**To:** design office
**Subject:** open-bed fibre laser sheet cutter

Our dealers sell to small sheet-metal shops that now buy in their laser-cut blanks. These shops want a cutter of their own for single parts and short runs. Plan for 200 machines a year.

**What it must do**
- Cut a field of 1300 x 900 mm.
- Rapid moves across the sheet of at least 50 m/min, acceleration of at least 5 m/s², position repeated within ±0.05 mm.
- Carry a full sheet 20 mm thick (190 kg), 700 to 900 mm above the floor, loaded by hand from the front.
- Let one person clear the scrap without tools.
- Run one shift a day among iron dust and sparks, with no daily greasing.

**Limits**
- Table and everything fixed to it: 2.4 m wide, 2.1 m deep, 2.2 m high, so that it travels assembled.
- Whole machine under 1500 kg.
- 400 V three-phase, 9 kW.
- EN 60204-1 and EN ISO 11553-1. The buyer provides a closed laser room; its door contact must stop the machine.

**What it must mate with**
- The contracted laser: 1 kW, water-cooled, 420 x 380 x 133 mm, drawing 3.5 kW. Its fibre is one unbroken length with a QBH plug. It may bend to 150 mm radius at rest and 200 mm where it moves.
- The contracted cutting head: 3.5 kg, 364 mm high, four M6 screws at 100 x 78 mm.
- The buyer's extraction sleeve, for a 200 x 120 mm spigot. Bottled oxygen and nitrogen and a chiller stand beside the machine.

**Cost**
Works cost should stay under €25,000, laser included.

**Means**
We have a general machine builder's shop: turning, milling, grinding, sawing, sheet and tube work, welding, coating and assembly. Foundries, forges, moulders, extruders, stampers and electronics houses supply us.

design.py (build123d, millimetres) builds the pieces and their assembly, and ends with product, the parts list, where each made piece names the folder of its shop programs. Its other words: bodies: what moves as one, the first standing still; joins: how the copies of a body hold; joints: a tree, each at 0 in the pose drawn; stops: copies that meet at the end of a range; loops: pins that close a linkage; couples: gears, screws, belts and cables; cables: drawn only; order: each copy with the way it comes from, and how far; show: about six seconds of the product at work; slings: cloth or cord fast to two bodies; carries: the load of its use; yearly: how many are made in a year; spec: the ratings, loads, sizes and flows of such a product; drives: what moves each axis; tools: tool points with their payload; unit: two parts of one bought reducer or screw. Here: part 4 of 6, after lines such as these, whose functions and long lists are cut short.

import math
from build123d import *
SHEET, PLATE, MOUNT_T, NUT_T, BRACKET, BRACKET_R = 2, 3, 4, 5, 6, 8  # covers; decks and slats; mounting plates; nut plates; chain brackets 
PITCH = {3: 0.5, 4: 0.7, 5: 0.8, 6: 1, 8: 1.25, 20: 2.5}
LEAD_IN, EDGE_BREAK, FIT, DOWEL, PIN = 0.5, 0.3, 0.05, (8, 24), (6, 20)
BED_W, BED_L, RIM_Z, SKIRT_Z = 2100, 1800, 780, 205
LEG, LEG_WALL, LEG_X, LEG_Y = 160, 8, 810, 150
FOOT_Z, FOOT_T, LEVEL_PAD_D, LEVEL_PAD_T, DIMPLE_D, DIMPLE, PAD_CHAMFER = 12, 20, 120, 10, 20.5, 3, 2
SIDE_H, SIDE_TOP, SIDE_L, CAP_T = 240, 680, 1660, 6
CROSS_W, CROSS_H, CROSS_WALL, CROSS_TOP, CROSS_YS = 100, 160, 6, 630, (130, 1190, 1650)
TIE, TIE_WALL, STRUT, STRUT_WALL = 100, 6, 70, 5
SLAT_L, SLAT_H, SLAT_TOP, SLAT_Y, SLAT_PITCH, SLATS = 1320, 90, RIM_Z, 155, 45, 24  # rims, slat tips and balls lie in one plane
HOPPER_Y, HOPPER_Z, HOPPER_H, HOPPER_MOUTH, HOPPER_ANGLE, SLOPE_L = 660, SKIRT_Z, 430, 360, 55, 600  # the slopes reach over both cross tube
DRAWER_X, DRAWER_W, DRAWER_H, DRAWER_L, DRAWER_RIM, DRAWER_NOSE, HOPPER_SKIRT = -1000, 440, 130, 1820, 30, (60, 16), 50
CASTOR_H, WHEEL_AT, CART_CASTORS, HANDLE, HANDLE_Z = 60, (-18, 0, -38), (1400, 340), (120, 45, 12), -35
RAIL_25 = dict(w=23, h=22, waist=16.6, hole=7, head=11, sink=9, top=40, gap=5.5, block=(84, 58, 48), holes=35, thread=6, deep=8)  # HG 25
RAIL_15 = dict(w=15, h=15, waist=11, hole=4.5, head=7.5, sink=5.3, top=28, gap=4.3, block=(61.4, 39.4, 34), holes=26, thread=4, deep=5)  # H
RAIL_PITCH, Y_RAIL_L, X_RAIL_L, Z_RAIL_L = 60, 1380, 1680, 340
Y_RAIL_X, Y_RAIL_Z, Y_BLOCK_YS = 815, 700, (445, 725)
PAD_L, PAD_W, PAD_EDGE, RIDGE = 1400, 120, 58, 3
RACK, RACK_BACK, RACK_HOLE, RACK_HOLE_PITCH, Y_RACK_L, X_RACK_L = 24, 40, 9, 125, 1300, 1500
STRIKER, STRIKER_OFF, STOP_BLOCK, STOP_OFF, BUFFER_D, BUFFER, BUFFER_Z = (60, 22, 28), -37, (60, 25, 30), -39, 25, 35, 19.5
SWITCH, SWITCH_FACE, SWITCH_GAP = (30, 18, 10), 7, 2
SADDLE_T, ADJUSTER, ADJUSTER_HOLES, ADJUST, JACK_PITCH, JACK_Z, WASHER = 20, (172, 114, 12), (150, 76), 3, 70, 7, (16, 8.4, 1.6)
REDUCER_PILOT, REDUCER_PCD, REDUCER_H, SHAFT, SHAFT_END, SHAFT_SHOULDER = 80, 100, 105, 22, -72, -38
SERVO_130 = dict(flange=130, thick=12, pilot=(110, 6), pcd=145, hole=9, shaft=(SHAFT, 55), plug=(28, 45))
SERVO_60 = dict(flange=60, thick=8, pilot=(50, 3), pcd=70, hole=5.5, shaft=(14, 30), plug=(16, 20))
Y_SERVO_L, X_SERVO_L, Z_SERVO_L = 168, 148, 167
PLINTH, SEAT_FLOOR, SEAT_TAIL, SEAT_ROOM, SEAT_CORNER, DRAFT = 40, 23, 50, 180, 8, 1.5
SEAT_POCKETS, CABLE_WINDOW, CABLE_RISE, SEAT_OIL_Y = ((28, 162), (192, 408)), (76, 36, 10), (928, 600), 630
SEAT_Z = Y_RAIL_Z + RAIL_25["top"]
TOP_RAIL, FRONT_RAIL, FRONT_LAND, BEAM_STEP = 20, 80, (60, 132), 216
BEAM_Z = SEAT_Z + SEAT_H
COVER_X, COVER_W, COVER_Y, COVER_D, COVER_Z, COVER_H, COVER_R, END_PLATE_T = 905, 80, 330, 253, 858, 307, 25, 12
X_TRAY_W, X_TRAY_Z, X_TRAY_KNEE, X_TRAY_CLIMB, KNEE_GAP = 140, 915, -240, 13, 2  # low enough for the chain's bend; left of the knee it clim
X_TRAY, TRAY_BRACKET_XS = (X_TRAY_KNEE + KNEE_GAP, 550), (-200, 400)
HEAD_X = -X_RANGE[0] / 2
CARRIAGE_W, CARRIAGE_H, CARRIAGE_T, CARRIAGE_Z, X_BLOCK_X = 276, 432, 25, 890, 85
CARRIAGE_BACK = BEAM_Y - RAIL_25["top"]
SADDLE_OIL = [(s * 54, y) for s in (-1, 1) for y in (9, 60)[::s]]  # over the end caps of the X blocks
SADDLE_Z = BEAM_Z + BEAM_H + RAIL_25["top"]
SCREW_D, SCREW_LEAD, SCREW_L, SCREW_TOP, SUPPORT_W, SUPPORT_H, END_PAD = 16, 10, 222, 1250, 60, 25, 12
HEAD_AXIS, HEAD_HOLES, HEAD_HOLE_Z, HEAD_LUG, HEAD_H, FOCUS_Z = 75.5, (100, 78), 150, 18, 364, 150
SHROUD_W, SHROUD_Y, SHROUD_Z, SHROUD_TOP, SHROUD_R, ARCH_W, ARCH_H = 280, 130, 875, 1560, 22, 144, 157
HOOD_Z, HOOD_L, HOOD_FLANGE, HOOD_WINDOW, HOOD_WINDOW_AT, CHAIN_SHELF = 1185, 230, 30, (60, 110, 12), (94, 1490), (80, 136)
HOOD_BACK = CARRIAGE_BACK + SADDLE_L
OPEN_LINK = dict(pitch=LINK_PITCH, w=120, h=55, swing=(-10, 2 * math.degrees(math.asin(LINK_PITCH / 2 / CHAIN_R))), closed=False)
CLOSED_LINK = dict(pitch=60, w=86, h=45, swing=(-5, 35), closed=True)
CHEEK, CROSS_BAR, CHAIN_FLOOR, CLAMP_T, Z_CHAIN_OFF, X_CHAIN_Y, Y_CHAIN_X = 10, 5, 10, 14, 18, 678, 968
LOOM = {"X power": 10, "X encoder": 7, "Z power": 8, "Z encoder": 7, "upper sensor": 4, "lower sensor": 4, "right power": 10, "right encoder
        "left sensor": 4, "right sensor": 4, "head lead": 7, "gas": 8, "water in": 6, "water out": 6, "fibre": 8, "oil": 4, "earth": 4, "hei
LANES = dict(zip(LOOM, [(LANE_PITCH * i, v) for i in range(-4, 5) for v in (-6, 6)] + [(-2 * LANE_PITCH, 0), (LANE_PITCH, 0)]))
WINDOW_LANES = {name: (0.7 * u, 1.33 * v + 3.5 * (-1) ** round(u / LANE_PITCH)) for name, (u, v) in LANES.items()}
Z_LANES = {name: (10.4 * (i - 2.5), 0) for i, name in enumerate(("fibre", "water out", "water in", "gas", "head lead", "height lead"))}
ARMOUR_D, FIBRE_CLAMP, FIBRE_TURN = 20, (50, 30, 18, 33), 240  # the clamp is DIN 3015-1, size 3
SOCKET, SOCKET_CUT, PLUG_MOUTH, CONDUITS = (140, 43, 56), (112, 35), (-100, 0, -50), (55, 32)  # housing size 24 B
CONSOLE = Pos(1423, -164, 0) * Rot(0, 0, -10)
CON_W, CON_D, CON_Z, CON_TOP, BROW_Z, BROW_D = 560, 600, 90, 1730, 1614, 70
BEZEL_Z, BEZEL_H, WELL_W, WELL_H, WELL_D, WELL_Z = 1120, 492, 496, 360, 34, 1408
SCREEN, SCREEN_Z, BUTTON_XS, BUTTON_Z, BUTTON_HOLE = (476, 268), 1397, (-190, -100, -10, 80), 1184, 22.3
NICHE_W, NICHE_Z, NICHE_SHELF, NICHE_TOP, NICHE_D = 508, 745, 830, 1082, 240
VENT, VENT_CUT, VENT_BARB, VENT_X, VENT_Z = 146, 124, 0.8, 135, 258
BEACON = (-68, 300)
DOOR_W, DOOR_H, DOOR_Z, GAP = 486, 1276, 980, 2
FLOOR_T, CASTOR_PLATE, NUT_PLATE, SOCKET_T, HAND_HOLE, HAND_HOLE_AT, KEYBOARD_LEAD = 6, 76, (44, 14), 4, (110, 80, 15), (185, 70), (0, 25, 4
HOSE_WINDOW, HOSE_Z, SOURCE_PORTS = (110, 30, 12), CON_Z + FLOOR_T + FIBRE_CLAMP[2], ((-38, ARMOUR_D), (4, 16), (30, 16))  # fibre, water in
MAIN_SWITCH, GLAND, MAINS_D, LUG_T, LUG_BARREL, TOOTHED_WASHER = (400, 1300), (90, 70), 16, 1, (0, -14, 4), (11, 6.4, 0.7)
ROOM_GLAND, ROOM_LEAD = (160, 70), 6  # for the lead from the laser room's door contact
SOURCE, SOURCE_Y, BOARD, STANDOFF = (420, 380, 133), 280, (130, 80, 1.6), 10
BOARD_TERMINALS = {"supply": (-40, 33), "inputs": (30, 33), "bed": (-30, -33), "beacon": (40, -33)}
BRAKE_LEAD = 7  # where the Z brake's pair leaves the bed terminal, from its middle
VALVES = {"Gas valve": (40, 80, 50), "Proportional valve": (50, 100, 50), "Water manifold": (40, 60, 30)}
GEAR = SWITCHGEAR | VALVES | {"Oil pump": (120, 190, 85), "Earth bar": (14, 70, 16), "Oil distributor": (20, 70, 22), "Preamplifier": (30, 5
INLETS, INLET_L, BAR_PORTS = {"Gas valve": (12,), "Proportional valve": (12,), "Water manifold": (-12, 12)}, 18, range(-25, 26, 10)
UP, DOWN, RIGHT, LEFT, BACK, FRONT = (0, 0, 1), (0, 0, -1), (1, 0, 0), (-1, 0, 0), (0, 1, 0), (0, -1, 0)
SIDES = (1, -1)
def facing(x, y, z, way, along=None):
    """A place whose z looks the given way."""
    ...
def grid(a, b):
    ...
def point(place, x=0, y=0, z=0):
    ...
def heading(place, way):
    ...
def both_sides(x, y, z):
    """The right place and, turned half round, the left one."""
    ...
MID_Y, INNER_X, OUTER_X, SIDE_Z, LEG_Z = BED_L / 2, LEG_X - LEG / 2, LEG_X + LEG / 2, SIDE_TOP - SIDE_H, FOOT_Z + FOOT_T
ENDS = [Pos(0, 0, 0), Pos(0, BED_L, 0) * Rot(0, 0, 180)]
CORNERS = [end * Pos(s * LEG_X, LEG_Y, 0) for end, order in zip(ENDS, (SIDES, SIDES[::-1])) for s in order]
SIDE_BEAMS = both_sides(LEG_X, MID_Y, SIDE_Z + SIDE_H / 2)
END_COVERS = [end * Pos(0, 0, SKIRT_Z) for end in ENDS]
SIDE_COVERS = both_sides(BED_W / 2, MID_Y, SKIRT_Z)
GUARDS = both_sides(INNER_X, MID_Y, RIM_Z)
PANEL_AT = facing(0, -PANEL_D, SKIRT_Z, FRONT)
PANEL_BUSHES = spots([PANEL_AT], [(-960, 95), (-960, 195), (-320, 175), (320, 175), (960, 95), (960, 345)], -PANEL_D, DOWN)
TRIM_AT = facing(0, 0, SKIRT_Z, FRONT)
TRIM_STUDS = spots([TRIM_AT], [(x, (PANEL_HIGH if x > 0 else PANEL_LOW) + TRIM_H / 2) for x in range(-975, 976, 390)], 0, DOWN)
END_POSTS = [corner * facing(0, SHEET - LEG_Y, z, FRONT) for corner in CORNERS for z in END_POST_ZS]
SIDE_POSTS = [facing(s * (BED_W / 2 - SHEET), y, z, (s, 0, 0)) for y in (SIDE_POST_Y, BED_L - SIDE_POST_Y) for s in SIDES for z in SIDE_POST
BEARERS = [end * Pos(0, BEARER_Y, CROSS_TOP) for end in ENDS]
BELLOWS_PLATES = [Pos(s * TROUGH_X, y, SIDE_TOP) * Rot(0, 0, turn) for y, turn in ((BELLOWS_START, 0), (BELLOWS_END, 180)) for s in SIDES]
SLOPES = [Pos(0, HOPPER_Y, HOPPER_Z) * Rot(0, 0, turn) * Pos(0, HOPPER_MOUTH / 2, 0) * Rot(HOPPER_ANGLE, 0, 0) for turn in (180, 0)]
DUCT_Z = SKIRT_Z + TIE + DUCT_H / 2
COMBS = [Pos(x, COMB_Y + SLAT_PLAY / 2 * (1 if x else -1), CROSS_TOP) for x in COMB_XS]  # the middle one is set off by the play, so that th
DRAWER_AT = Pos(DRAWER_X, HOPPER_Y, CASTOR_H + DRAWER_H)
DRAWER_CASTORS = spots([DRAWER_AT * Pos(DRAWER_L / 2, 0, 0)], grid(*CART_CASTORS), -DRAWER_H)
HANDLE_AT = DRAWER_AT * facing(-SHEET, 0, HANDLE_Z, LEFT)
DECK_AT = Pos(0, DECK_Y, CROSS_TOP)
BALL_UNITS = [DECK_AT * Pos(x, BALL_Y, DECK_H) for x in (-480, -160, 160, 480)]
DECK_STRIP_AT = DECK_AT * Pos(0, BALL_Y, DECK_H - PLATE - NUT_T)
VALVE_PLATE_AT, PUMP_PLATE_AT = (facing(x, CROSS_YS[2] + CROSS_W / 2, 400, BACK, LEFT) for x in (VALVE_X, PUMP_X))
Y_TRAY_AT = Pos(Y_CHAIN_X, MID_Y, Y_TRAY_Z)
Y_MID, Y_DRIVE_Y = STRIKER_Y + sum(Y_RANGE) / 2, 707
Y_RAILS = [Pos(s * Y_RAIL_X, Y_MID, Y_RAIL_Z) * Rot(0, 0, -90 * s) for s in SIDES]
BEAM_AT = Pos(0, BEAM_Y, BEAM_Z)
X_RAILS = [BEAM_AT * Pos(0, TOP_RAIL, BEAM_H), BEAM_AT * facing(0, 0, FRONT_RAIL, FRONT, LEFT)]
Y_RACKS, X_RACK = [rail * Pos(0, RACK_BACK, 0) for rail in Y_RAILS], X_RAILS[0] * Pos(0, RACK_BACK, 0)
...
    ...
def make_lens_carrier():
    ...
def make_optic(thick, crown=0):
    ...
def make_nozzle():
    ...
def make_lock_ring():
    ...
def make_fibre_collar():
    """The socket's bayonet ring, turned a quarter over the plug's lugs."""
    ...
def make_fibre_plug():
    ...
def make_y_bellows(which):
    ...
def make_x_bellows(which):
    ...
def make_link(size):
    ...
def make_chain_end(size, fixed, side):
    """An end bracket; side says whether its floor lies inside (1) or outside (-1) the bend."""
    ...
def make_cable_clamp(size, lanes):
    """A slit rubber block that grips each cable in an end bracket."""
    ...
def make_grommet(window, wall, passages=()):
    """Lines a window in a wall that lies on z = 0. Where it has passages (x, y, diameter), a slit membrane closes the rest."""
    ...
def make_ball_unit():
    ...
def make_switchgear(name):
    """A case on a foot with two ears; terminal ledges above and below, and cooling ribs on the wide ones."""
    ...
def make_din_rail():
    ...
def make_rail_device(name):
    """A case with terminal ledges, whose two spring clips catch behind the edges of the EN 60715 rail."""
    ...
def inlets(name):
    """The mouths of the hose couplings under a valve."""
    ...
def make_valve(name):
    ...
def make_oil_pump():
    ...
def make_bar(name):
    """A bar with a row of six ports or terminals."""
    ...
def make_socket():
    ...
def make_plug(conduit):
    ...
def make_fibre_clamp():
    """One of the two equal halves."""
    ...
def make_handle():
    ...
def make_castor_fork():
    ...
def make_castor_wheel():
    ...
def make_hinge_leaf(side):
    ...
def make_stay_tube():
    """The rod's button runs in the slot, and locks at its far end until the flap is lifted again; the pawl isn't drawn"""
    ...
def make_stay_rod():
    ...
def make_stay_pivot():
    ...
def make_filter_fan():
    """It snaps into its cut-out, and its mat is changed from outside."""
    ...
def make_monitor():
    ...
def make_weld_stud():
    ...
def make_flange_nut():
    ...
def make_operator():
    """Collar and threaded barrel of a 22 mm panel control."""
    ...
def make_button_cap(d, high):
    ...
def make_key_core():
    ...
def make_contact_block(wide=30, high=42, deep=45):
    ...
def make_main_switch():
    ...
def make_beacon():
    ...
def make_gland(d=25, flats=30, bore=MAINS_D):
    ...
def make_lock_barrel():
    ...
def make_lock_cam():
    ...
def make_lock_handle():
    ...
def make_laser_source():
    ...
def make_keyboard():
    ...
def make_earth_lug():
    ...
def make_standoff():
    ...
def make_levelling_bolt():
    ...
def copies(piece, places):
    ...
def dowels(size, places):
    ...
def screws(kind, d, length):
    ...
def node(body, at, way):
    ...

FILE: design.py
def routed(body, corners, radius, place=Pos()):
    """Points along straight runs whose corners are rounded."""
    corners = [point(place, *c) for c in corners]
    ways = [(b - a).normalized() for a, b in zip(corners, corners[1:])]
    nodes = [node(body, corners[0], ways[0])]
    for corner, before, after in zip(corners[1:], ways, ways[1:]):
        back = radius * math.tan(math.radians(before.get_angle(after)) / 2)
        nodes += [node(body, corner - before * back, before), node(body, corner + after * back, after)]
    nodes.append(node(body, corners[-1], ways[-1]))
    return nodes[:1] + [a for a, b in zip(nodes[1:], nodes[2:]) if math.dist(a[1], b[1]) > 5] + nodes[-1:]


def in_chain(chain, u, v):
    stations = [chain.clamps[0] * Pos(-CLAMP_T / 2, 0, 0), *(link * Pos(chain.link["pitch"] / 2, 0, 0) for link in chain.links), chain.clamps[1] * Pos(CLAMP_T / 2, 0, 0)]
    return [node(body, point(at, 0, u, v), heading(at, RIGHT)) for body, at in zip(chain.bodies, stations)]


def from_socket(name):
    (u, v), socket = LANES[name], CONNECTORS[0 if name.endswith(("power", "earth")) else 1]
    return [node("bed", point(socket, -SOCKET_CUT[0] / 2, -u / 3, 30 + 2.5 * v), FRONT)]


def from_valves(name, *start):
    x, z, last = Y_CHAIN_X + LANES[name][0], point(Y_CHAIN.place).Z + LANES[name][1], start[-1]
    return routed("bed", [*start, (x, last.Y + 25, last.Z), (x, 1450, last.Z), (x, 1200, z), (x, 1100, z)], 4 * LOOM[name])


def to_seat(name):
    return in_chain(Y_CHAIN, *LANES[name]) + [node("gantry", Vector(*CABLE_RISE, SEAT_Z - 2) + WINDOW_LANES[name], UP)]


def to_beam(name):
    rise = Vector(*CABLE_RISE, 890) + WINDOW_LANES[name]
    return to_seat(name) + [node("gantry", rise, UP), node("gantry", (CABLE_RISE[0] - 110, rise.Y, 1000 + WINDOW_LANES[name][0]), LEFT)]


def along_beam(name):
    u, v = LANES[name]
    return [node("gantry", (X_TRAY[1] + 10, X_CHAIN_Y - u, X_TRAY_Z + 20 + v), LEFT)] + in_chain(X_CHAIN, u, v)


def into_hood(name):
    x, z = divmod(["X power", "X encoder", "oil", "earth", "Z power", "Z encoder", "upper sensor", "lower sensor"].index(name), 4)
    return along_beam(name) + [node("carriage", (HEAD_X + HOOD_WINDOW_AT[0] + 16 * x - 4, HOOD_BACK, HOOD_WINDOW_AT[1] + 14 * z - 36), FRONT)]


def to_head(name, *corners):
    return to_beam(name) + along_beam(name) + in_chain(Z_CHAIN, *Z_LANES[name]) + routed("slide", corners, 20, HEAD_AT)


def cable(d, finish, *parts):
    return {"d": LOOM.get(d, d), "finish": finish, "through": [n for part in parts for n in part]}


def bar_port(name, i, k):
    return point(GEAR_AT[name][i], 0, BAR_PORTS[k], GEAR[name][2])


def pump_port(out):
    """On the side of the oil pump's motor."""
    x, y, _ = point(GEAR_AT["Oil pump"][0], -GEAR["Oil pump"][0] / 2, 0, out)
    return Vector(x, y, CROSSING_Z)


def lug(i):
    return point(EARTH_LUGS[i], *LUG_BARREL)


def down_onto(port):
    return [(*port[:2], 400), Vector(port) + (0, 0, 24)]


CROSSING_Z = SIDE_Z - 8  # leads cross the bed between the fume duct and the side beams
POWER, ENCODER, SIGNAL, GREEN_YELLOW, HOSE, OIL = "orange plastic", "grey plastic", "black plastic", "green-yellow plastic", "blue plastic", "clear plastic"


def machine_cables():
    found = []
    for plug, (kind, finish) in enumerate((("power", POWER), ("encoder", ENCODER))):
        mouth = lambda at, size, length: point(at * servo_plugs(size, length)[plug])
        x, z = mouth(SERVOS[2], SERVO_130, X_SERVO_L), mouth(Z_SERVO_AT, SERVO_60, Z_SERVO_L)
        right, left = (mouth(at, SERVO_130, Y_SERVO_L) for at in SERVOS[:2])
        ends = {f"X {kind}": into_hood(f"X {kind}") + routed("carriage", [x + (90, 10, 0), x + (90, -38, 0), x + (0, -38, 0), x], 36),
                f"Z {kind}": into_hood(f"Z {kind}") + routed("carriage", [z + (60, 60, 0), z + (60, 0, 0), z], 36),
                f"right {kind}": routed("gantry", [right + (-70, -105, 0), right + (-130, -105, 0), right + (-130, 0, 0), right], 48),
                f"left {kind}": [node("gantry", at, LEFT) for at in (*((run, 600 + 12 * plug, X_TRAY_Z - 12) for run in (550, -450)), left)]}
        found += [cable(name, finish, from_socket(name), to_beam(name), end) for name, end in ends.items()]
    tails = [point(at, -SWITCH[0] / 2, 0, SWITCH[2] / 2) for at in SWITCHES]
    for i, tail in enumerate(tails[:4]):  # Y sensors
        s, inward, z = SIDES[i // 2], math.copysign(25, Y_MID - tail.Y), tail.Z
        x, socket = s * (OUTER_X + 14 + 6 * (i % 2)), point(CONNECTORS[1], 10 - 8 * i, 0, SOCKET[2])
        behind, level = Y_MID + PAD_L / 2 + 6, 595 if s > 0 else CROSSING_Z
        round_pad = [tail, tail + (0, inward, 0), (s * 742, tail.Y + inward, z), (s * 742, behind, z), (x, behind, z)]
        found.append(cable(4, SIGNAL, routed("bed", [*round_pad, (x, behind - 30, z), (x, behind - 30, level), (x, socket.Y, level), (socket.X, socket.Y, level), socket], 14)))
    for tail, name in zip(tails[4:6], ("left sensor", "right sensor")):
        s, (x, y, _), rail_end = math.copysign(1, tail.X), Vector(CABLE_RISE) + WINDOW_LANES[name], X_RAIL_L / 2 + 20
        under = [(s * 660, y, 858), (s * 660, 376, 858), (s * 660, 376, 895), (s * rail_end, 398, 895), (s * rail_end, 400, 1030), (s * 640, 400, 1030), (s * 640, 400, tail.Z), tail]
        found.append(cable(name, SIGNAL, from_socket(name), to_seat(name), routed("gantry", [(x, y, 800), (x, y, 880), (760, y, 880), (700, y, 858), *under], 14)))
    for tail, name in zip(tails[6:], ("upper sensor", "lower sensor")):
        x = HEAD_X + CARRIAGE_W / 2 - 4.5
        found.append(cable(name, SIGNAL, from_socket(name), to_beam(name), into_hood(name),
                           routed("carriage", [(x, 420, 1400), (x, tail.Y, 1400), (x, tail.Y, tail.Z + 70), tail + (0, 0, 20), tail], 20)))
    (_, high, deep), (preamplifier,) = GEAR["Preamplifier"], GEAR_AT["Preamplifier"]
    top, foot = (point(HEAD_AT.inverse() * preamplifier, 0, s * high / 2, deep / 2) for s in SIDES)
    found += [cable("head lead", SIGNAL, from_socket("head lead"), to_head("head lead", *down_onto(HEAD_PLUG))),
              cable("height lead", SIGNAL, from_socket("height lead"), to_head("height lead", (top.X, 0, 400), (top.X, 0, top.Z + 40), top + (0, 0, 40), top)),
              cable(3, SIGNAL, routed("slide", [foot, (foot.X, foot.Y, 52), (foot.X, 15, 52), (-34, 15, 52)], 15, HEAD_AT))]  # coaxial, to the sensing cone
    for i, (name, k) in enumerate((("Gas valve", 0), ("Gas valve", 1), ("Proportional valve", 0))):
        top, socket = point(GEAR_AT[name][k], 0, GEAR[name][1] / 2, 36), point(CONNECTORS[1], 30 + 8 * i, 0, SOCKET[2])
        found.append(cable(5, SIGNAL, routed("bed", [top, (top.X, top.Y, 560 + 6 * i), (socket.X, top.Y + 8, 560 + 6 * i), (socket.X, socket.Y, 560 + 6 * i), socket], 18)))
    pump, socket, earth = pump_port(20), point(CONNECTORS[1], 18, 0, SOCKET[2]), point(CONNECTORS[0], 0, 0, SOCKET[2])
    return found + [
        cable(5, SIGNAL, routed("bed", [pump, pump + (45, 0, 0), (pump.X + 45, socket.Y, pump.Z), (socket.X, socket.Y, pump.Z), socket], 18)),
        cable("earth", GREEN_YELLOW, routed("bed", [lug(1), (earth.X, earth.Y, lug(1).Z), earth], 14)),
        cable("earth", GREEN_YELLOW, from_socket("earth"), to_beam("earth"), routed("gantry", [lug(2) + (30, 20, 0), lug(2) + (0, 20, 0), lug(2)], 14)),
        cable("earth", GREEN_YELLOW, [node("gantry", lug(3), BACK)], into_hood("earth"), routed("carriage", [lug(4) + (0, 0, 220), lug(4)], 0))]


def conduits():
    """Power and signal, each from its plug on the console over the floor to its plug under the bed."""
    power = [((1930, 450, 135), (1, 0, -0.35)), ((2240, 480, 29), (1, 0.05, 0)), ((2400, 470, 29), RIGHT), ((2590, 660, 29), BACK),
             ((2400, 850, 29), LEFT), ((2040, 830, 29), LEFT), ((1560, 860, 29), (-1, 0.2, 0)), ((1230, 1050, 29), (-1, 1, 0))]
    signal = [((1850, 600, 220), (0, 1, -0.4)), ((1850, 1150, 17), BACK), ((1700, 1330, 17), LEFT), ((1300, 1170, 17), LEFT)]
    mouths = [point(at, *PLUG_MOUTH) for at in CONNECTORS]
    return [cable(d, "black rubber", [node("bed", *station) for station in ((start, heading(CONSOLE, RIGHT)), *floor, (end, BACK))])
            for d, floor, start, end in zip(CONDUITS, (power, signal), mouths[2:], mouths)]


def fibre():
    """One unbroken length from the source to the head, with no fixed bend under R150.
    On the floor it lies in a steel-armoured conduit that is clamped at both ends and has more slack than the other two."""
    start = point(CONSOLE, SOURCE_PORTS[0][0], SOURCE_Y + SOURCE[1] / 2 + 25, HOSE_Z)
    out, (x, y, top), low = heading(CONSOLE, BACK), point(FIBRE_CLAMPS[1], z=FIBRE_CLAMP[2]), ARMOUR_D / 2
    turn = y + 65
    armour = [node("bed", *station) for station in (
        (start, out), (start + out * 130, out), ((1560, 860, 70), out), ((1690, 1330, 46), (0.4, 1, 0)), ((1860, 1750, low), BACK), ((1600, 2010, low), LEFT), ((1340, 1750, low), FRONT),
        ((1340, turn, low), FRONT), ((1124, turn - 216, low), LEFT), ((x, turn, low), BACK), ((x, turn + FIBRE_TURN, low + FIBRE_TURN), UP), ((x, turn, top), FRONT), ((x, y - 30, top), FRONT))]
    window = Vector(*CABLE_RISE, SEAT_Z) + WINDOW_LANES["fibre"]
    slanting = [node("gantry", window, (-0.45, 0.42, 0.79)), node("gantry", (830, 634, 872), (-0.87, 0.04, 0.49))]
    across, over = along_beam("fibre"), in_chain(Z_CHAIN, *Z_LANES["fibre"])
    leaves, enters = Vector(across[-1][1]), Vector(over[0][1])
    quarter = node("carriage", (enters.X - (enters.Z - leaves.Z), leaves.Y, leaves.Z), RIGHT)
    on_to_head = [*across, quarter, *over, node("slide", point(HEAD_AT, z=HEAD_H + PLUG_L), DOWN)]
    return [cable("fibre", "yellow plastic", armour, in_chain(Y_CHAIN, *LANES["fibre"]), slanting, on_to_head), cable(ARMOUR_D, "black plastic", armour)]

def hoses():
    (nitrogen, oxygen), (regulator,), (water,) = (GEAR_AT[name] for name in VALVES)
    mouths = [point(at, *inlet) for name in INLETS for at in GEAR_AT[name] for inlet in inlets(name)]
    oxygen_in, regulated = mouths.pop(1), point(regulator, -25, -25, 30)
    found = [cable(10, HOSE, routed("bed", [(m.X, 2050, 5), (m.X, 1980, 5), (m.X, 1860, 280), (m.X, m.Y, 280), m], 40)) for m in mouths]  # from the bottles and the chiller
    found += [cable(d, HOSE, routed("bed", [(x, 930, d / 2), (x, 850, d / 2), (x, 700, HOSE_Z), (x, SOURCE_Y + SOURCE[1] / 2 + 25, HOSE_Z)], 80, CONSOLE)) for x, d in SOURCE_PORTS[1:]]
    loop = [regulated, regulated + (26, 0, 0), (regulated.X + 26, regulated.Y, oxygen_in.Z - 30), oxygen_in - (0, 0, 30), oxygen_in]
    low, high, _, last = (Vector(port) + (0, 0, 24) for port in WATER_PORTS)
    plug_in, plug_out = (Vector(port) + (0, 0, HEAD_H) for port in PLUG_WATER)
    found += [cable("gas", HOSE, routed("bed", loop, 25)),
              cable("gas", HOSE, routed("bed", [point(oxygen, -20, -25, 30), point(nitrogen, 20, -25, 30)], 0)),  # joins the two outlet galleries
              cable("gas", HOSE, from_valves("gas", point(nitrogen, -20, -25, 30)), to_head("gas", *down_onto(GAS_PORT))),
              cable("water in", HOSE, from_valves("water in", point(water, -20, -25, 24)), to_head("water in", *down_onto(WATER_PORTS[2]))),
              cable("water in", HOSE, [node("slide", point(HEAD_AT, *at), way) for at, way in ((low, UP), (low + (40, 0, 60), UP), (high + (20, -11, 30), (-20, 11, 0)), (high, DOWN))]),
              cable("water out", HOSE, routed("slide", [last, (last.X, last.Y, plug_in.Z), plug_in], 20, HEAD_AT)),
              cable("water out", HOSE, from_valves("water out", point(water, -20, -13, 24)), to_head("water out", plug_out + (22, 0, 80), plug_out + (22, 0, 0), plug_out))]
    pump, port = pump_port(50), lambda i, k: bar_port("Oil distributor", i, k)
    found += [cable("oil", OIL, from_valves("oil", pump, pump + (60, 0, 0), Vector(pump.X + 60, 1475, pump.Z)), to_beam("oil"), routed("gantry", [port(0, 4) + (400, 16, 0), port(0, 4) + (0, 16, 0), port(0, 4)], 14)),
              cable("oil", OIL, routed("gantry", [port(0, 5), port(0, 5) + (0, 16, 0), port(0, 5) + (520, 16, 0), port(0, 5) + (520, 50, -20)], 14), into_hood("oil"),
                    routed("carriage", [port(1, 3) + (90, 20, 240), port(1, 3) + (90, 20, 70), port(1, 3) + (0, 0, 70), port(1, 3)], 14))]
    for k, (s, y) in enumerate((s, y) for s in SIDES for y in Y_BLOCK_YS):
        a, way = port(0, k) + (0, 16, 0), math.copysign(1, y - SEAT_OIL_Y)
        x, hole, end = s * Y_RAIL_X, SEAT_OIL_Y + 2.5 * way, y - way * RAIL_25["block"][0] / 2
        found.append(cable("oil", OIL, routed("gantry", [port(0, k), a, (x, a.Y, a.Z), (x, hole, a.Z), (x, hole, SEAT_Z - 11), (x, end, SEAT_Z - 11)], 12)))
    for k, (x, y) in zip((0, 1, 4, 5), SADDLE_OIL):
        hole = Vector(HEAD_X + x, CARRIAGE_BACK + y, SADDLE_Z - 2)
        down = [hole] if y > RAIL_25["top"] else [hole - (0, 0, 10), hole - (0, 5, 50), (hole.X, hole.Y - 5, BEAM_Z + FRONT_RAIL + 23)]
        found.append(cable("oil", OIL, routed("carriage", [port(1, k), port(1, k) + (0, 0, 20), (hole.X, hole.Y, port(1, k).Z + 20), *down], 14)))
    return found


def console_cables():
    home, (power, signal) = CONSOLE.inverse(), CONNECTORS[2:]

    def terminal(name, i=0, x=0, end=1):
        _, h, deep = GEAR[name]
        return point(home * GEAR_AT[name][i], x, end * 0.4 * h, 0.75 * deep)

    def lead(d, finish, a, b, y, via=()):
        """From a back to the wiring plane at y, by way of the corners given, and forward to b."""
        corner = [(a.X, y, b.Z)] if min(abs(a.X - b.X), abs(a.Z - b.Z)) > 8 * d else []
        return cable(d, finish, routed("bed", [a, (a.X, y, a.Z), *(via or [*corner, (b.X, y, b.Z)]), b], 3.2 * d, CONSOLE))

    def over(d, a, b, z):
        """Over or under the backplate to something on the front."""
        return lead(d, SIGNAL, a, b, 500, [(a.X, 500, z), (a.X, 270, z), (b.X, 130, z), (b.X, 130, b.Z)])

    def to_socket(d, finish, a, socket, x):
        b, y = point(home * socket, x, 0, SOCKET[2]), 500 if socket is power else 514
        return lead(d, finish, a, b, y, [(a.X, y, 500), (b.X, y, 380), (b.X, y, b.Z)])

    board = lambda name: point(home * BOARD_AT, *BOARD_TERMINALS[name], BOARD[2])
    source = lambda x: Vector(x, SOURCE_Y + SOURCE[1] / 2, 200)
    drives = [("Servo drive", 0), ("Servo drive", 1), ("Servo drive", 2), ("Z servo drive", 0)]
    earth, shell = [point(home, *bar_port("Earth bar", 0, k)) for k in range(len(BAR_PORTS))], point(home, *lug(0))
    switch, gland = point(home * MAIN_SWITCH_AT, z=-55), point(home * BACK_AT, *GLAND, 0)
    mains = [(gland.X, 930, MAINS_D / 2), (gland.X, 800, MAINS_D / 2), (gland.X, 660, gland.Z), (gland.X, 535, gland.Z), (gland.X, 535, 350),
             (switch.X, 535, 350), (switch.X, 535, switch.Z - 180), switch - (0, 0, 180), switch - (0, 0, 28)]
    found = [cable(MAINS_D, "black rubber", routed("bed", mains, 49, CONSOLE)),
             lead(12, SIGNAL, terminal("Source breaker", end=-1), switch + (0, 28, 0), 560),
             *(lead(d, SIGNAL, terminal("Source breaker", x=x, end=-1), terminal(name, x=x, end=-1), 420) for d, name, x in ((12, "Drive breaker", -12), (9, "Control breaker", 12))),
             lead(4, GREEN_YELLOW, earth[0], gland + (0, -10, 10), 510),
             lead(4, GREEN_YELLOW, earth[1], shell, shell.Y, [(earth[1].X, shell.Y, 320), (shell.X, shell.Y, 240)]),
             to_socket(4, GREEN_YELLOW, earth[4], power, 40),
             cable(4, GREEN_YELLOW, routed("bed", [earth[5], (earth[5].X, 500, earth[5].Z), (190, 500, earth[5].Z), (190, 500, 500)], 20, CONSOLE), [node("door", lug(5), heading(CONSOLE, BACK))]),
             lead(10, SIGNAL, terminal("Drive breaker"), terminal("Contactor"), 440),
             lead(10, SIGNAL, terminal("Contactor", end=-1), terminal("Contactor", 1, end=-1), 440),
             lead(7, SIGNAL, terminal("Control breaker", x=-9), terminal("Power supply", end=-1), 505),
             lead(7, SIGNAL, terminal("Control breaker", x=9), terminal("Computer", x=90, end=-1), 515),
             lead(10, SIGNAL, terminal("Source breaker"), source(-130), 520),
             lead(6, SIGNAL, terminal("Computer", x=-40, end=-1), source(-20), 525),
             lead(4, SIGNAL, terminal("Safety relay", x=7, end=-1), source(10), 515),
             lead(5, SIGNAL, terminal("Power supply", x=-30), terminal("Safety relay", x=8), 505),
             lead(4, SIGNAL, terminal("Safety relay", x=-3, end=-1), terminal("Computer", x=60, end=-1), 510),
             lead(5, SIGNAL, terminal("Safety relay", x=-8), board("supply"), 510),
             lead(4, SIGNAL, terminal("Power supply"), terminal("Height controller", end=-1), 460),
             lead(5, SIGNAL, terminal("Computer", x=-100), terminal("Height controller"), 400),
             lead(6, SIGNAL, terminal("Computer", x=-105, end=-1), board("inputs"), 410),
             to_socket(4, SIGNAL, terminal("Height controller", x=-30, end=-1), signal, 48),
             to_socket(7, SIGNAL, board("bed"), signal, 6),
             to_socket(5, SIGNAL, board("bed") - (BRAKE_LEAD, 0, 0), power, 22),
             to_socket(5, SIGNAL, terminal("Power supply", x=25), signal, 20),
             to_socket(6, SIGNAL, terminal("Computer", x=-90, end=-1), signal, 34)]
    for i, (name, k) in enumerate(drives):
        found += [lead(8, SIGNAL, terminal("Contactor", 1, x=9 * i - 14), terminal(name, k, -20, -1), 520),
                  lead(6, SIGNAL, terminal("Computer", x=30 * i - 70, end=-1), terminal(name, k), 495),
                  to_socket(10, POWER, terminal(name, k, 0, -1), power, 16 * i - 44),
                  to_socket(7, ENCODER, terminal(name, k, 20, -1), signal, 10 * i - 48)]
    found += [lead(4, SIGNAL, terminal("Safety relay", x=-7 * i, end=-1), terminal("Contactor", i, x=18), 500) for i in (0, 1)]
    room, door = point(home * BACK_AT, *ROOM_GLAND, 0), terminal("Room terminals", end=-1)
    from_room = [(room.X, 930, ROOM_LEAD / 2), (room.X, 800, ROOM_LEAD / 2), (room.X, 660, room.Z), (room.X, 560, room.Z), (room.X, 560, 420), (door.X, 560, 420), (door.X, 560, door.Z), door]
    found += [cable(ROOM_LEAD, SIGNAL, routed("bed", from_room, 20, CONSOLE)), lead(4, SIGNAL, terminal("Safety relay", x=4), terminal("Room terminals", x=10), 530)]
    controls = [terminal("Room terminals", x=-10), terminal("Safety relay"), terminal("Computer", x=-50), source(-50)]  # stop, reset, pause, key
    found += [over(4, a, Vector(x, 45, BUTTON_Z), 1600) for a, x in zip(controls, BUTTON_XS)]
    found += [over(7, terminal("Computer", x=x), Vector(x - 60, WELL_D + 45, SCREEN_Z), 1620) for x in (0, 20)]
    found += [over(4, terminal("Power supply", x=-20 + 8 * s, end=-1), Vector(s * VENT_X, 55, VENT_Z), 440) for s in SIDES]
    a, b, (x, y, _) = terminal("Computer", x=-85), board("beacon"), Vector(HAND_HOLE_AT) + KEYBOARD_LEAD[:2]
    slack = [(run, 202.5, z) for run, z in ((x, NICHE_TOP - 25), (-x, NICHE_TOP - 25), (-x, NICHE_SHELF + 50), (x, NICHE_SHELF + 50))]  # lets the keyboard lie on the flap
    found.append(lead(4, SIGNAL, a, Vector(x, 202.5, NICHE_SHELF + 14), 500, [(a.X, 500, 1640), (x, y, 1640), (x, y, NICHE_TOP - 25), *slack]))
    found.append(lead(4, SIGNAL, b, Vector(*BEACON, CON_TOP - 20), 480, [(b.X, 480, 1660), (*BEACON, 1660)]))
    return found


# ---------------------------------------------------------------- assembly
if __name__ == "__main__":
    operator, contacts, red_cap, lock_nut = make_operator(), make_contact_block(), make_button_cap(23, 6), make_nut(22, 27, 5)
    assembly = Compound(children=[
        *copies(make_link(OPEN_LINK), Y_CHAIN.links + X_CHAIN.links),  # Chain link
        *copies(make_chain_end(OPEN_LINK, True, -1), [Y_CHAIN.fixed, X_CHAIN.fixed]),  # Chain fixed end
        *copies(make_chain_end(OPEN_LINK, False, 1), [Y_CHAIN.moving, X_CHAIN.moving]),  # Chain moving end
        *copies(make_link(CLOSED_LINK), Z_CHAIN.links),  # Z chain link
        Z_CHAIN.fixed * make_chain_end(CLOSED_LINK, True, 1),  # Z chain fixed end-1
        Z_CHAIN.moving * make_chain_end(CLOSED_LINK, False, 1),  # Z chain moving end-1
        *copies(make_side_beam(), SIDE_BEAMS),  # Side beam
        *copies(make_beam_cap(), [beam * facing(0, s * SIDE_L / 2, 0, (0, s, 0)) for beam, order in zip(SIDE_BEAMS, (SIDES[::-1], SIDES)) for s in order]),  # Beam cap
        *copies(make_leg(), [at * Pos(0, 0, LEG_Z) for at in CORNERS]),  # Leg
        *copies(make_foot_plate(), [at * Pos(0, 0, FOOT_Z) for at in CORNERS]),  # Foot plate
        *copies(make_levelling_pad(), CORNERS),  # Levelling pad
        *copies(make_levelling_bolt(), [at * Pos(0, 0, LEVEL_PAD_T - DIMPLE + 60) for at in CORNERS]),  # Levelling bolt
        *copies(make_nut(20, 30, 18), [at * Pos(0, 0, LEG_Z) for at in CORNERS]),  # Levelling nut
        *copies(make_cross_tube(), [Pos(0, y, CROSS_TOP - CROSS_H / 2) for y in CROSS_YS]),  # Cross tube
        *copies(make_cross_tie(), [end * Pos(0, LEG_Y, SKIRT_Z + TIE / 2) for end in ENDS]),  # Cross tie
        *copies(make_side_tie(), both_sides(LEG_X, MID_Y, SKIRT_Z + TIE / 2)),  # Side tie
        *copies(make_strut(), both_sides(LEG_X, MID_Y, SKIRT_Z + TIE)),  # Strut
        *copies(make_rail_pad(), Y_RAILS),  # Rail pad
        *copies(make_end_post(), END_POSTS),  # End post
        *copies(make_side_post(), SIDE_POSTS),  # Side post
        *copies(make_bellows_plate(), BELLOWS_PLATES),  # Bellows plate
        BEARERS[0] * make_front_bearer(),  # Front bearer-1
        BEARERS[1] * make_rear_bearer(),  # Rear bearer-1
        *copies(make_comb(), COMBS),  # Comb
        *copies(make_slat(), [Pos(0, SLAT_Y + i * SLAT_PITCH, SLAT_TOP - SLAT_H) for i in range(SLATS)]),  # Slat
        *copies(make_hopper_side(), both_sides(INNER_X, HOPPER_Y, HOPPER_Z)),  # Hopper side
        SLOPES[0] * make_hopper_front(),  # Hopper front-1
        SLOPES[1] * make_hopper_back(),  # Hopper back-1
        Pos(0, BED_L + 40, DUCT_Z) * make_fume_duct(),  # Fume duct-1
        Pos(DRAWER_X, HOPPER_Y, HOPPER_Z) * make_hopper_skirt(),  # Hopper skirt-1
        DRAWER_AT * make_drawer(),  # Drawer-1
        DRAWER_AT * make_drawer_front(),  # Drawer front-1
        DRAWER_AT * Pos(DRAWER_L, 0, 0) * make_drawer_back(),  # Drawer back-1
        *copies(make_castor_plate(), [at * Pos(0, 0, SHEET) for at in DRAWER_CASTORS]),  # Drawer castor plate
        HANDLE_AT * make_handle(),  # Drawer handle-1
        DECK_AT * make_deck(),  # Deck-1
        DECK_STRIP_AT * make_deck_strip(),  # Deck strip-1
        *copies(make_ball_unit(), BALL_UNITS),  # Ball unit
        VALVE_PLATE_AT * make_valve_plate(),  # Valve plate-1
        *copies(make_valve("Gas valve"), GEAR_AT["Gas valve"]),  # Gas valve
        *copies(make_valve("Proportional valve"), GEAR_AT["Proportional valve"]),  # Proportional valve
        *copies(make_valve("Water manifold"), GEAR_AT["Water manifold"]),  # Water manifold
        PUMP_PLATE_AT * make_pump_plate(),  # Pump plate-1
        *copies(make_oil_pump(), GEAR_AT["Oil pump"]),  # Oil pump
        Y_TRAY_AT * make_y_tray(),  # Y tray-1
        *copies(make_socket(), CONNECTORS[::2]),  # Harness socket
        *copies(make_plug(CONDUITS[0]), CONNECTORS[::2]),  # Harness plug
        *copies(make_socket(), CONNECTORS[1::2]),  # Signal socket
        *copies(make_plug(CONDUITS[1]), CONNECTORS[1::2]),  # Signal plug
        *copies(make_fibre_clamp(), [at * facing(0, 0, FIBRE_CLAMP[2], way) for at in FIBRE_CLAMPS for way in (DOWN, UP)]),  # Fibre clamp
        END_COVERS[0] * make_front_cover(),  # Front cover-1
        END_COVERS[1] * make_rear_cover(),  # Rear cover-1
        *copies(make_side_cover(), SIDE_COVERS),  # Side cover
        *copies(make_guard(), GUARDS),  # Guard
        PANEL_AT * make_front_panel(),  # Front panel-1
        *copies(make_panel_bush(), PANEL_BUSHES),  # Panel bush
        TRIM_AT * make_front_trim(),  # Front trim-1
        *copies(make_rail(RAIL_25, Y_RAIL_L), Y_RAILS),  # Y rail
        *copies(make_rail(RAIL_25, X_RAIL_L), X_RAILS),  # X rail
        *copies(make_guide_block(RAIL_25), BLOCKS),  # Guide block
        *copies(make_rack(Y_RACK_L), Y_RACKS),  # Y rack
        X_RACK * make_rack(X_RACK_L),  # X rack-1
        *copies(make_stop_block(), STOPS),  # Stop block
        *copies(make_buffer(), [at * facing(0, 0, BUFFER_Z, LEFT) for at in STOPS]),  # Buffer
        *copies(make_limit_switch(), SWITCHES),  # Proximity sensor
        *copies(make_striker(), STRIKERS),  # Striker
        *copies(make_y_bellows(0), Y_BELLOWS[:2]),  # Front bellows
        *copies(make_y_bellows(1), Y_BELLOWS[2:]),  # Rear bellows
        SEATS[0] * make_right_seat(),  # Right seat-1
        SEATS[1] * make_left_seat(),  # Left seat-1
        Pos(*CABLE_RISE, SEAT_Z) * make_grommet(CABLE_WINDOW, SEAT_FLOOR, [(*WINDOW_LANES[name], d) for name, d in LOOM.items()]),  # Seat grommet-1
        BEAM_AT * make_beam(),  # Beam-1
        *dowels(DOWEL, BEAM_DOWELS + STOP_DOWELS + STRIKER_DOWELS),  # Dowel
        *dowels(PIN, [*ROUND_PINS, *HEAD_PINS]),  # Locating pin
        *copies(make_diamond_pin(), DIAMOND_PINS),  # Diamond pin
        *copies(make_end_plate(), END_PLATES),  # End plate
        BEAM_COVERS[0] * make_right_end_cover(),  # Right end cover-1
        BEAM_COVERS[1] * make_left_end_cover(),  # Left end cover-1
        *copies(make_end_cover_lid(), [at * Pos(s * (COVER_W - SHEET / 2), 0, 0) for at, s in zip(BEAM_COVERS, SIDES)]),  # End cover lid
        X_BELLOWS[0] * make_x_bellows(0),  # Right bellows-1
        X_BELLOWS[1] * make_x_bellows(1),  # Left bellows-1
        HANGER_AT * make_chain_hanger(),  # Chain hanger-1
        X_TRAY_AT * make_x_tray(),  # X tray-1
        X_TRAY_END_AT * make_x_tray_end(),  # X tray end-1
        *copies(make_tray_bracket(), TRAY_BRACKETS),  # Tray bracket
        *copies(make_cable_clamp(OPEN_LINK, LANES), Y_CHAIN.clamps + X_CHAIN.clamps),  # Cable clamp
        *copies(make_cable_clamp(CLOSED_LINK, Z_LANES), Z_CHAIN.clamps),  # Z cable clamp
        *copies(make_adjusting_plate(), ADJUSTERS),  # Adjusting plate
        *copies(make_ring(*WASHER), WASHERS),  # Washer
        *copies(make_reducer(), REDUCERS),  # Reducer
        *copies(make_reducer_output(), OUTPUTS),  # Reducer output
        *copies(make_reducer_input(), REDUCERS),  # Reducer input
        *copies(make_key(), OUTPUTS),  # Key
        *copies(make_pinion(), OUTPUTS),  # Pinion
        *copies(make_ring(32, 8.4, 4), [at * Pos(0, 0, SHAFT_END - 5) for at in OUTPUTS]),  # End washer
        *copies(make_servo(SERVO_130, Y_SERVO_L), SERVOS[:2]),  # Y servo
        *copies(make_rotor(SERVO_130, Y_SERVO_L), SERVOS[:2]),  # Y rotor
        SERVOS[2] * make_servo(SERVO_130, X_SERVO_L),  # X servo-1
        SERVOS[2] * make_rotor(SERVO_130, X_SERVO_L),  # X rotor-1
        CARRIAGE_AT * make_carriage_plate(),  # Carriage plate-1
        SADDLE_AT * make_saddle(),  # Saddle-1
        PINION_GUARD_AT * make_pinion_guard(),  # Pinion guard-1
        *copies(make_bar("Oil distributor"), GEAR_AT["Oil distributor"]),  # Oil distributor
        *copies(make_gusset(), GUSSETS),  # Gusset
        JACK_BLOCK_AT * make_jack_block(),  # Jack block-1
        *copies(make_nut(6, 10, 5.2), JACK_NUTS),  # Jack nut
        *copies(make_rail(RAIL_15, Z_RAIL_L), Z_RAILS),  # Z rail
        *copies(make_guide_block(RAIL_15), Z_BLOCKS),  # Z guide block
        SCREW_AT * make_ball_screw(),  # Ball screw-1
        NUT_AT * make_ball_nut(),  # Ball nut-1
        *copies(make_ring(26, SCREW_D - 0.6, END_PAD), [SCREW_AT * Pos(0, 0, z) for z in (-END_PAD - 0.5, 0.5 - SCREW_L)]),  # End pad
        SCREW_AT * make_support(SCREW_AT, 25, 28, 16),  # Fixed support-1
        SCREW_AT * make_support_bearing(25, 28, 16, 12),  # Fixed bearing-1
        SCREW_AT * Pos(0, 0, 26) * make_nut(12, 19, 8),  # Screw lock nut-1

        FLOATING_AT * make_support(FLOATING_AT, 20, 26, 8),  # Floating support-1
        FLOATING_AT * make_support_bearing(20, 26, 8, 10),  # Floating bearing-1
        COUPLING_AT * make_coupling(),  # Coupling-1
        MOTOR_PLATE_AT * make_motor_plate(),  # Motor plate-1
        Z_SERVO_AT * make_servo(SERVO_60, Z_SERVO_L),  # Z servo-1
        Z_SERVO_AT * make_rotor(SERVO_60, Z_SERVO_L),  # Z rotor-1
        SLIDE_AT * make_z_slide(),  # Z slide-1
        NUT_AT * make_nut_housing(),  # Nut housing-1
        DOG_AT * make_switch_dog(),  # Switch dog-1
        *copies(make_switchgear("Preamplifier"), GEAR_AT["Preamplifier"]),  # Preamplifier
        CHAIN_POST_AT * make_chain_post(),  # Chain post-1
        HEAD_AT * make_head_body(),  # Cutting head-1
        HEAD_AT * Pos(0, 0, OPTICS["Upper window"][0]) * make_optic(OPTICS["Upper window"][1]),  # Upper window-1
        HEAD_AT * Pos(0, 0, OPTICS["Collimator"][0]) * make_optic(OPTICS["Collimator"][1], 2),  # Collimator-1
        HEAD_AT * Pos(0, 0, FOCUS_Z) * make_lens_carrier(),  # Lens carrier-1
        HEAD_AT * Pos(0, 0, FOCUS_Z - 4) * make_optic(8, 1.5),  # Focusing lens-1
        HEAD_AT * Pos(0, 0, OPTICS["Lower window"][0]) * make_optic(OPTICS["Lower window"][1]),  # Lower window-1
        HEAD_AT * Pos(0, 0, 10) * make_ring(24, 11, 12),  # Ceramic ring-1
        HEAD_AT * make_lock_ring(),  # Lock ring-1
        HEAD_AT * make_fibre_collar(),  # Fibre collar-1
        HEAD_AT * make_nozzle(),  # Nozzle-1
        HEAD_AT * Pos(0, 0, HEAD_H) * make_fibre_plug(),  # Fibre plug-1
        SHROUD_AT * make_shroud(),  # Shroud-1
        Pos(HEAD_X, SHROUD_Y, SHROUD_TOP - SHEET) * make_shroud_top(),  # Shroud top-1
        *copies(make_hood(), HOODS),  # Hood
        HOOD_TOP_AT * make_hood_top(),  # Hood top-1
        facing(HEAD_X + HOOD_WINDOW_AT[0], HOOD_BACK, HOOD_WINDOW_AT[1], BACK) * make_grommet(HOOD_WINDOW, BRACKET),  # Hood grommet-1
        CHAIN_BRACKET_AT * make_chain_bracket(),  # Chain bracket-1
        CHAIN_SHELF_AT * make_chain_shelf(),  # Chain shelf-1
        SHELL_AT * make_console_front(),  # Console front-1
        CONSOLE_SIDES[0] * make_console_switch_side(),  # Console switch side-1
        CONSOLE_SIDES[1] * make_console_side(),  # Console side-1
        BACK_AT * make_console_back(),  # Console back-1
        CONSOLE * facing(0, CON_D, HOSE_Z, FRONT) * make_grommet(HOSE_WINDOW, SHEET, [(x, 0, d) for x, d in SOURCE_PORTS]),  # Hose grommet-1
        *copies(make_nut_plate(), NUT_PLATES[:6] + HOOD_NUT_PLATES),  # Nut plate
        *copies(make_nut_plate(), NUT_PLATES[6:]),  # Flap nut plate
        SHELL_AT * make_console_floor(),  # Console floor-1
        *copies(make_skid(), SKIDS),  # Skid
        *copies(make_skid_cap(), SKIDS),  # Skid cap
        *copies(make_castor_plate(), [at * Pos(0, 0, PLATE) for at in CASTORS]),  # Castor plate
        *copies(make_castor_fork(), CASTORS + DRAWER_CASTORS),  # Castor fork
        *copies(make_castor_wheel(), [at * facing(*WHEEL_AT, FRONT) for at in CASTORS + DRAWER_CASTORS]),  # Castor wheel
        CONSOLE * Pos(0, 0, NICHE_Z) * make_niche(),  # Niche-1
        *copies(make_niche_cheek(), [CONSOLE * Pos(s * (NICHE_W + SHEET) / 2, 0, NICHE_Z) for s in SIDES]),  # Niche cheek
        *copies(make_grommet(HAND_HOLE, SHEET, [KEYBOARD_LEAD]), [CONSOLE * Pos(s * HAND_HOLE_AT[0], HAND_HOLE_AT[1], NICHE_TOP) for s in SIDES]),  # Hand hole grommet
        CONSOLE * Pos(0, 155, NICHE_SHELF) * make_keyboard(),  # Keyboard-1
        BEZEL_AT * make_bezel(),  # Bezel-1
        WELL_AT * make_screen_well(),  # Screen well-1
        MONITOR_AT * make_monitor(),  # Monitor-1
        *copies(make_weld_stud(), STUDS + TRIM_STUDS),  # Weld stud
        *copies(make_flange_nut(), FLANGE_NUTS),  # Flange nut
        BUTTONS[0] * operator,  # Stop collar-1
        BUTTONS[0] * Pos(0, 0, 11) * make_button_cap(40, 26),  # Stop mushroom-1
        BUTTONS[0] * Pos(0, 0, -PLATE) * contacts,  # Stop contacts-1
        *copies(operator, BUTTONS[1:3]),  # Button collar
        *copies(red_cap, [at * Pos(0, 0, 11) for at in BUTTONS[1:3]]),  # Button cap
        *copies(contacts, [at * Pos(0, 0, -PLATE) for at in BUTTONS[1:3]]),  # Button contacts
        BUTTONS[3] * operator,  # Key switch collar-1
        BUTTONS[3] * Pos(0, 0, 11) * make_key_core(),  # Key switch core-1
        BUTTONS[3] * Pos(0, 0, -PLATE) * contacts,  # Key switch contacts-1
        FLAP_AT * make_flap(),  # Flap-1
        *copies(make_panel_bush(), STAYS),  # Niche bush
        *copies(make_panel_bush(), STAY_HEADS),  # Flap bush
        *copies(make_stay_tube(), STAYS),  # Stay tube
        *copies(make_stay_rod(), STAYS),  # Stay rod
        *copies(make_stay_pivot(), STAYS + STAY_HEADS),  # Stay pivot
        *copies(make_hinge_leaf(1), HINGES),  # Hinge fixed leaf
        *copies(make_hinge_leaf(-1), HINGES),  # Hinge moving leaf
        *copies(make_filter_fan(), VENTS),  # Filter fan
        BEACON_AT * make_beacon(),  # Beacon-1
        BEACON_AT * Pos(0, 0, -SHEET - 5) * lock_nut,  # Beacon nut-1
        DOOR_AT * make_door(),  # Door-1
        DOOR_AT * Pos(DOOR_W / 2 + 8, 0, -2 * SHEET) * make_door_stop(),  # Door stop-1
        LOCK_AT * make_lock_barrel(),  # Lock barrel-1
        LOCK_AT * Pos(0, 0, -SHEET - 3) * make_nut(19, 22, 3),  # Lock nut-1
        LOCK_AT * Rot(0, 0, 90) * make_lock_cam(),  # Lock cam-1
        LOCK_AT * Rot(0, 0, 90) * make_lock_handle(),  # Lock handle-1
        MAIN_SWITCH_AT * make_main_switch(),  # Main switch-1
        MAIN_SWITCH_AT * Pos(0, 0, -SHEET) * make_contact_block(56, 56, 75),  # Main switch contacts-1
        BACK_AT * Pos(*GLAND, 0) * make_gland(),  # Gland-1
        BACK_AT * Pos(*GLAND, -SHEET - 6) * make_nut(25, 32, 6),  # Gland nut-1
        BACK_AT * Pos(*ROOM_GLAND, 0) * make_gland(16, 20, ROOM_LEAD),  # Room gland-1
        BACK_AT * Pos(*ROOM_GLAND, -SHEET - 5) * make_nut(16, 22, 5),  # Room gland nut-1
        SOURCE_AT * make_laser_source(),  # Laser source-1
        *copies(make_backplate_rail(), RAIL_STRIPS),  # Backplate rail
        BACKPLATE_AT * make_backplate(),  # Backplate-1
        *copies(make_bar("Earth bar"), GEAR_AT["Earth bar"]),  # Earth bar
        *copies(make_earth_lug(), EARTH_LUGS),  # Earth lug
        *copies(make_ring(*TOOTHED_WASHER), EARTH_POINTS),  # Toothed washer
        DIN_RAIL_AT * make_din_rail(),  # DIN rail-1
        *copies(make_standoff(), STANDOFFS),  # Standoff
        BOARD_AT * make_output_board(),  # Output board-1
        *copies(make_switchgear("Servo drive"), GEAR_AT["Servo drive"]),  # Servo drive
        *copies(make_switchgear("Z servo drive"), GEAR_AT["Z servo drive"]),  # Z servo drive
        *copies(make_switchgear("Computer"), GEAR_AT["Computer"]),  # Computer
        *copies(make_switchgear("Height controller"), GEAR_AT["Height controller"]),  # Height controller
        *copies(make_switchgear("Power supply"), GEAR_AT["Power supply"]),  # Power supply
        *copies(make_rail_device("Safety relay"), GEAR_AT["Safety relay"]),  # Safety relay
        *copies(make_rail_device("Contactor"), GEAR_AT["Contactor"]),  # Contactor
        *copies(make_rail_device("Drive breaker"), GEAR_AT["Drive breaker"]),  # Drive breaker
        *copies(make_rail_device("Source breaker"), GEAR_AT["Source breaker"]),  # Source breaker
        *copies(make_rail_device("Control breaker"), GEAR_AT["Control breaker"]),  # Control breaker
        *copies(make_rail_device("Room terminals"), GEAR_AT["Room terminals"]),  # Room terminals
        *screws("Button screw", 3, 6),  # Button screw M3x6
        *screws("Button screw", 4, 8),  # Button screw M4x8
        *screws("Button screw", 4, 12),  # Button screw M4x12
        *screws("Button screw", 5, 10),  # Button screw M5x10
        *screws("Button screw", 5, 12),  # Button screw M5x12
        *screws("Button screw", 6, 10),  # Button screw M6x10
        *screws("Button screw", 6, 12),  # Button screw M6x12
        *screws("Button screw", 6, 16),  # Button screw M6x16
        *screws("Button screw", 8, 16),  # Button screw M8x16
        *screws("Button screw", 8, 20),  # Button screw M8x20
        *screws("Cap screw", 3, 12),  # Cap screw M3x12
        *screws("Cap screw", 4, 20),  # Cap screw M4x20
        *screws("Cap screw", 5, 16),  # Cap screw M5x16
        *screws("Cap screw", 5, 20),  # Cap screw M5x20
        *screws("Cap screw", 5, 40),  # Cap screw M5x40
        *screws("Cap screw", 6, 16),  # Cap screw M6x16
        *screws("Cap screw", 6, 20),  # Cap screw M6x20
        *screws("Cap screw", 6, 25),  # Cap screw M6x25
        *screws("Cap screw", 6, 30),  # Cap screw M6x30
        *screws("Cap screw", 8, 25),  # Cap screw M8x25
        *screws("Cap screw", 8, 30),  # Cap screw M8x30
        *screws("Set screw", 6, 30),  # Set screw M6x30
    ])


# ---------------------------------------------------------------- pieces
STEEL, DC01, ALU, ZINC_SHEET = "mild steel S235", "steel DC01", "aluminium 6061-T6", "galvanised steel DX51D"
BLACK, WHITE, TEAL, GREEN = "#1c1e22 paint", "#e6e7e8 paint", "#0f7f8c paint", "#14584a paint"
MADE = {
    (STEEL, BLACK): "Side beam, Beam cap, Leg, Foot plate, Cross tube, Cross tie, Side tie, Strut, Rail pad, End post, Side post, Bellows plate, Comb, Hopper side, Hopper front, "
                    "Hopper back, Hopper skirt, Fume duct, Front bearer, Rear bearer, Deck, Deck strip, Valve plate, Pump plate, Chain hanger, Tray bracket, Chain post, Chain bracket, Chain shelf",
    (STEEL, "blackened steel"): "Slat, Levelling pad, Stop block, Striker, Jack block, Switch dog",  # the slats only keep their dark mill scale
    (DC01, BLACK): "Drawer, Drawer front, Drawer back, Y tray, X tray, X tray end, Front cover, Rear cover, Side cover, Guard, Pinion guard",
    (DC01, WHITE): "Front panel, Right end cover, Left end cover, End cover lid, Shroud, Shroud top, Hood, Hood top, Console front, Console side, Console back, "
                   "Console switch side, Skid cap, Niche, Niche cheek, Door, Door stop",
    (STEEL, WHITE): "Panel bush, Console floor, Skid, Castor plate, Nut plate, Backplate rail",
    (DC01, TEAL): "Bezel, Screen well, Flap",
    (DC01, GREEN): "Front trim",
    (ALU, "aluminium"): "End plate, Adjusting plate, Carriage plate, Saddle, Gusset, Motor plate, Z slide, Nut housing",
    ("aluminium A356", WHITE): "Right seat, Left seat",
    ("aluminium 6063-T6", "aluminium"): "Beam",
    (ZINC_SHEET, "zinc steel"): "Backplate",
    ("FR4", "green plastic"): "Output board",
}


def thread(d, start, end, male=False, pitch=None):
    return {"male": male, "d": d, "pitch": pitch or PITCH[d], "from": [round(v, 3) for v in start], "to": [round(v, 3) for v in end]}


def upright(d, z0, z1, at=((0, 0),), male=False, pitch=None):
    return [thread(d, (x, y, z0), (x, y, z1), male, pitch) for x, y in at]


def threads_for(place, screws, depth):
    return [thread(screws.d, *(point(place.inverse() * seat, z=-screws.grip - z) for z in (0, depth))) for seat in screws.seats]


def unit(sold_as, *parts):
    """The pieces of one bought unit: name, material, finish, grams and any threads."""
    return {name: {"bought": sold_as, "material": material, "finish": finish, "grams": grams, **({"threads": more[0]} if more else {})} for name, material, finish, grams, *more in parts}


def block_threads(size):
    return upright(size["thread"], size["top"], size["top"] - size["deep"], grid(size["holes"], size["holes"]))


def chain_threads(size, fixed, side):
    return upright(6, side * (size["h"] / 2 + 1), side * (size["h"] / 2 + 1 - CHAIN_FLOOR), chain_holes(size, fixed))


def control(sold_as, name, cap, finish):
    return unit(sold_as, (f"{name} collar", "zinc", "chrome", 30, M22_BARREL), (f"{name} {cap}", "PA6", finish, 14 if cap == "mushroom" else 3), (f"{name} contacts", "PA6", "grey plastic", 40, M22_RING))


M22_BARREL, M22_RING = upright(22, 0, -14, male=True, pitch=1.5), upright(22, 0, -14, pitch=1.5)
NYLON, HARD, RUBBER = ("PA6-GF30", "black plastic"), ("bearing steel", "ground steel"), ("rubber", "black rubber")
PIECES = {name: {"folder": name.lower().replace(" ", "_"), "material": material, "finish": finish} for (material, finish), names in MADE.items() for name in names.split(", ")}
PIECES |= {name: PIECES[like] | {"finish": finish} for name, like, finish in (
    ("Flap nut plate", "Nut plate", TEAL), ("Drawer castor plate", "Castor plate", BLACK), ("Niche bush", "Panel bush", WHITE), ("Flap bush", "Panel bush", TEAL))}
PIECES["Foot plate"]["threads"] = upright(20, 0, FOOT_T)
PIECES |= {f"{kind} M{d}x{length}": {"bought": f"{STANDARDS[kind]} M{d}x{length}"} for kind, d, length in SCREW_PLACES}
PIECES["Button screw M4x12"]["finish"] = "zinc steel"
PIECES |= {
    "Levelling bolt": {"bought": "ISO4017 M20x60"}, "Levelling nut": {"bought": "ISO4032 M20"}, "Jack nut": {"bought": "ISO4032 M6"}, "Dowel": {"bought": "ISO2338 8x24"},
    "Locating pin": {"bought": "ISO2338 6x20"}, "Washer": {"bought": "ISO7089 M8"},
    **unit("diamond locating pin, hardened, head 6 e7, shank 8 r6, 20 long", ("Diamond pin", *HARD, 5.2)),
    **unit("profile rail and carriage 25, standard, cut to length, 26.5 kN", ("Y rail", *HARD, 4430), ("X rail", *HARD, 5390), ("Guide block", *HARD, 510, block_threads(RAIL_25))),
    **unit("profile rail and carriage 15, standard, cut to length, 11.4 kN", ("Z rail", *HARD, 490), ("Z guide block", *HARD, 180, block_threads(RAIL_15))),
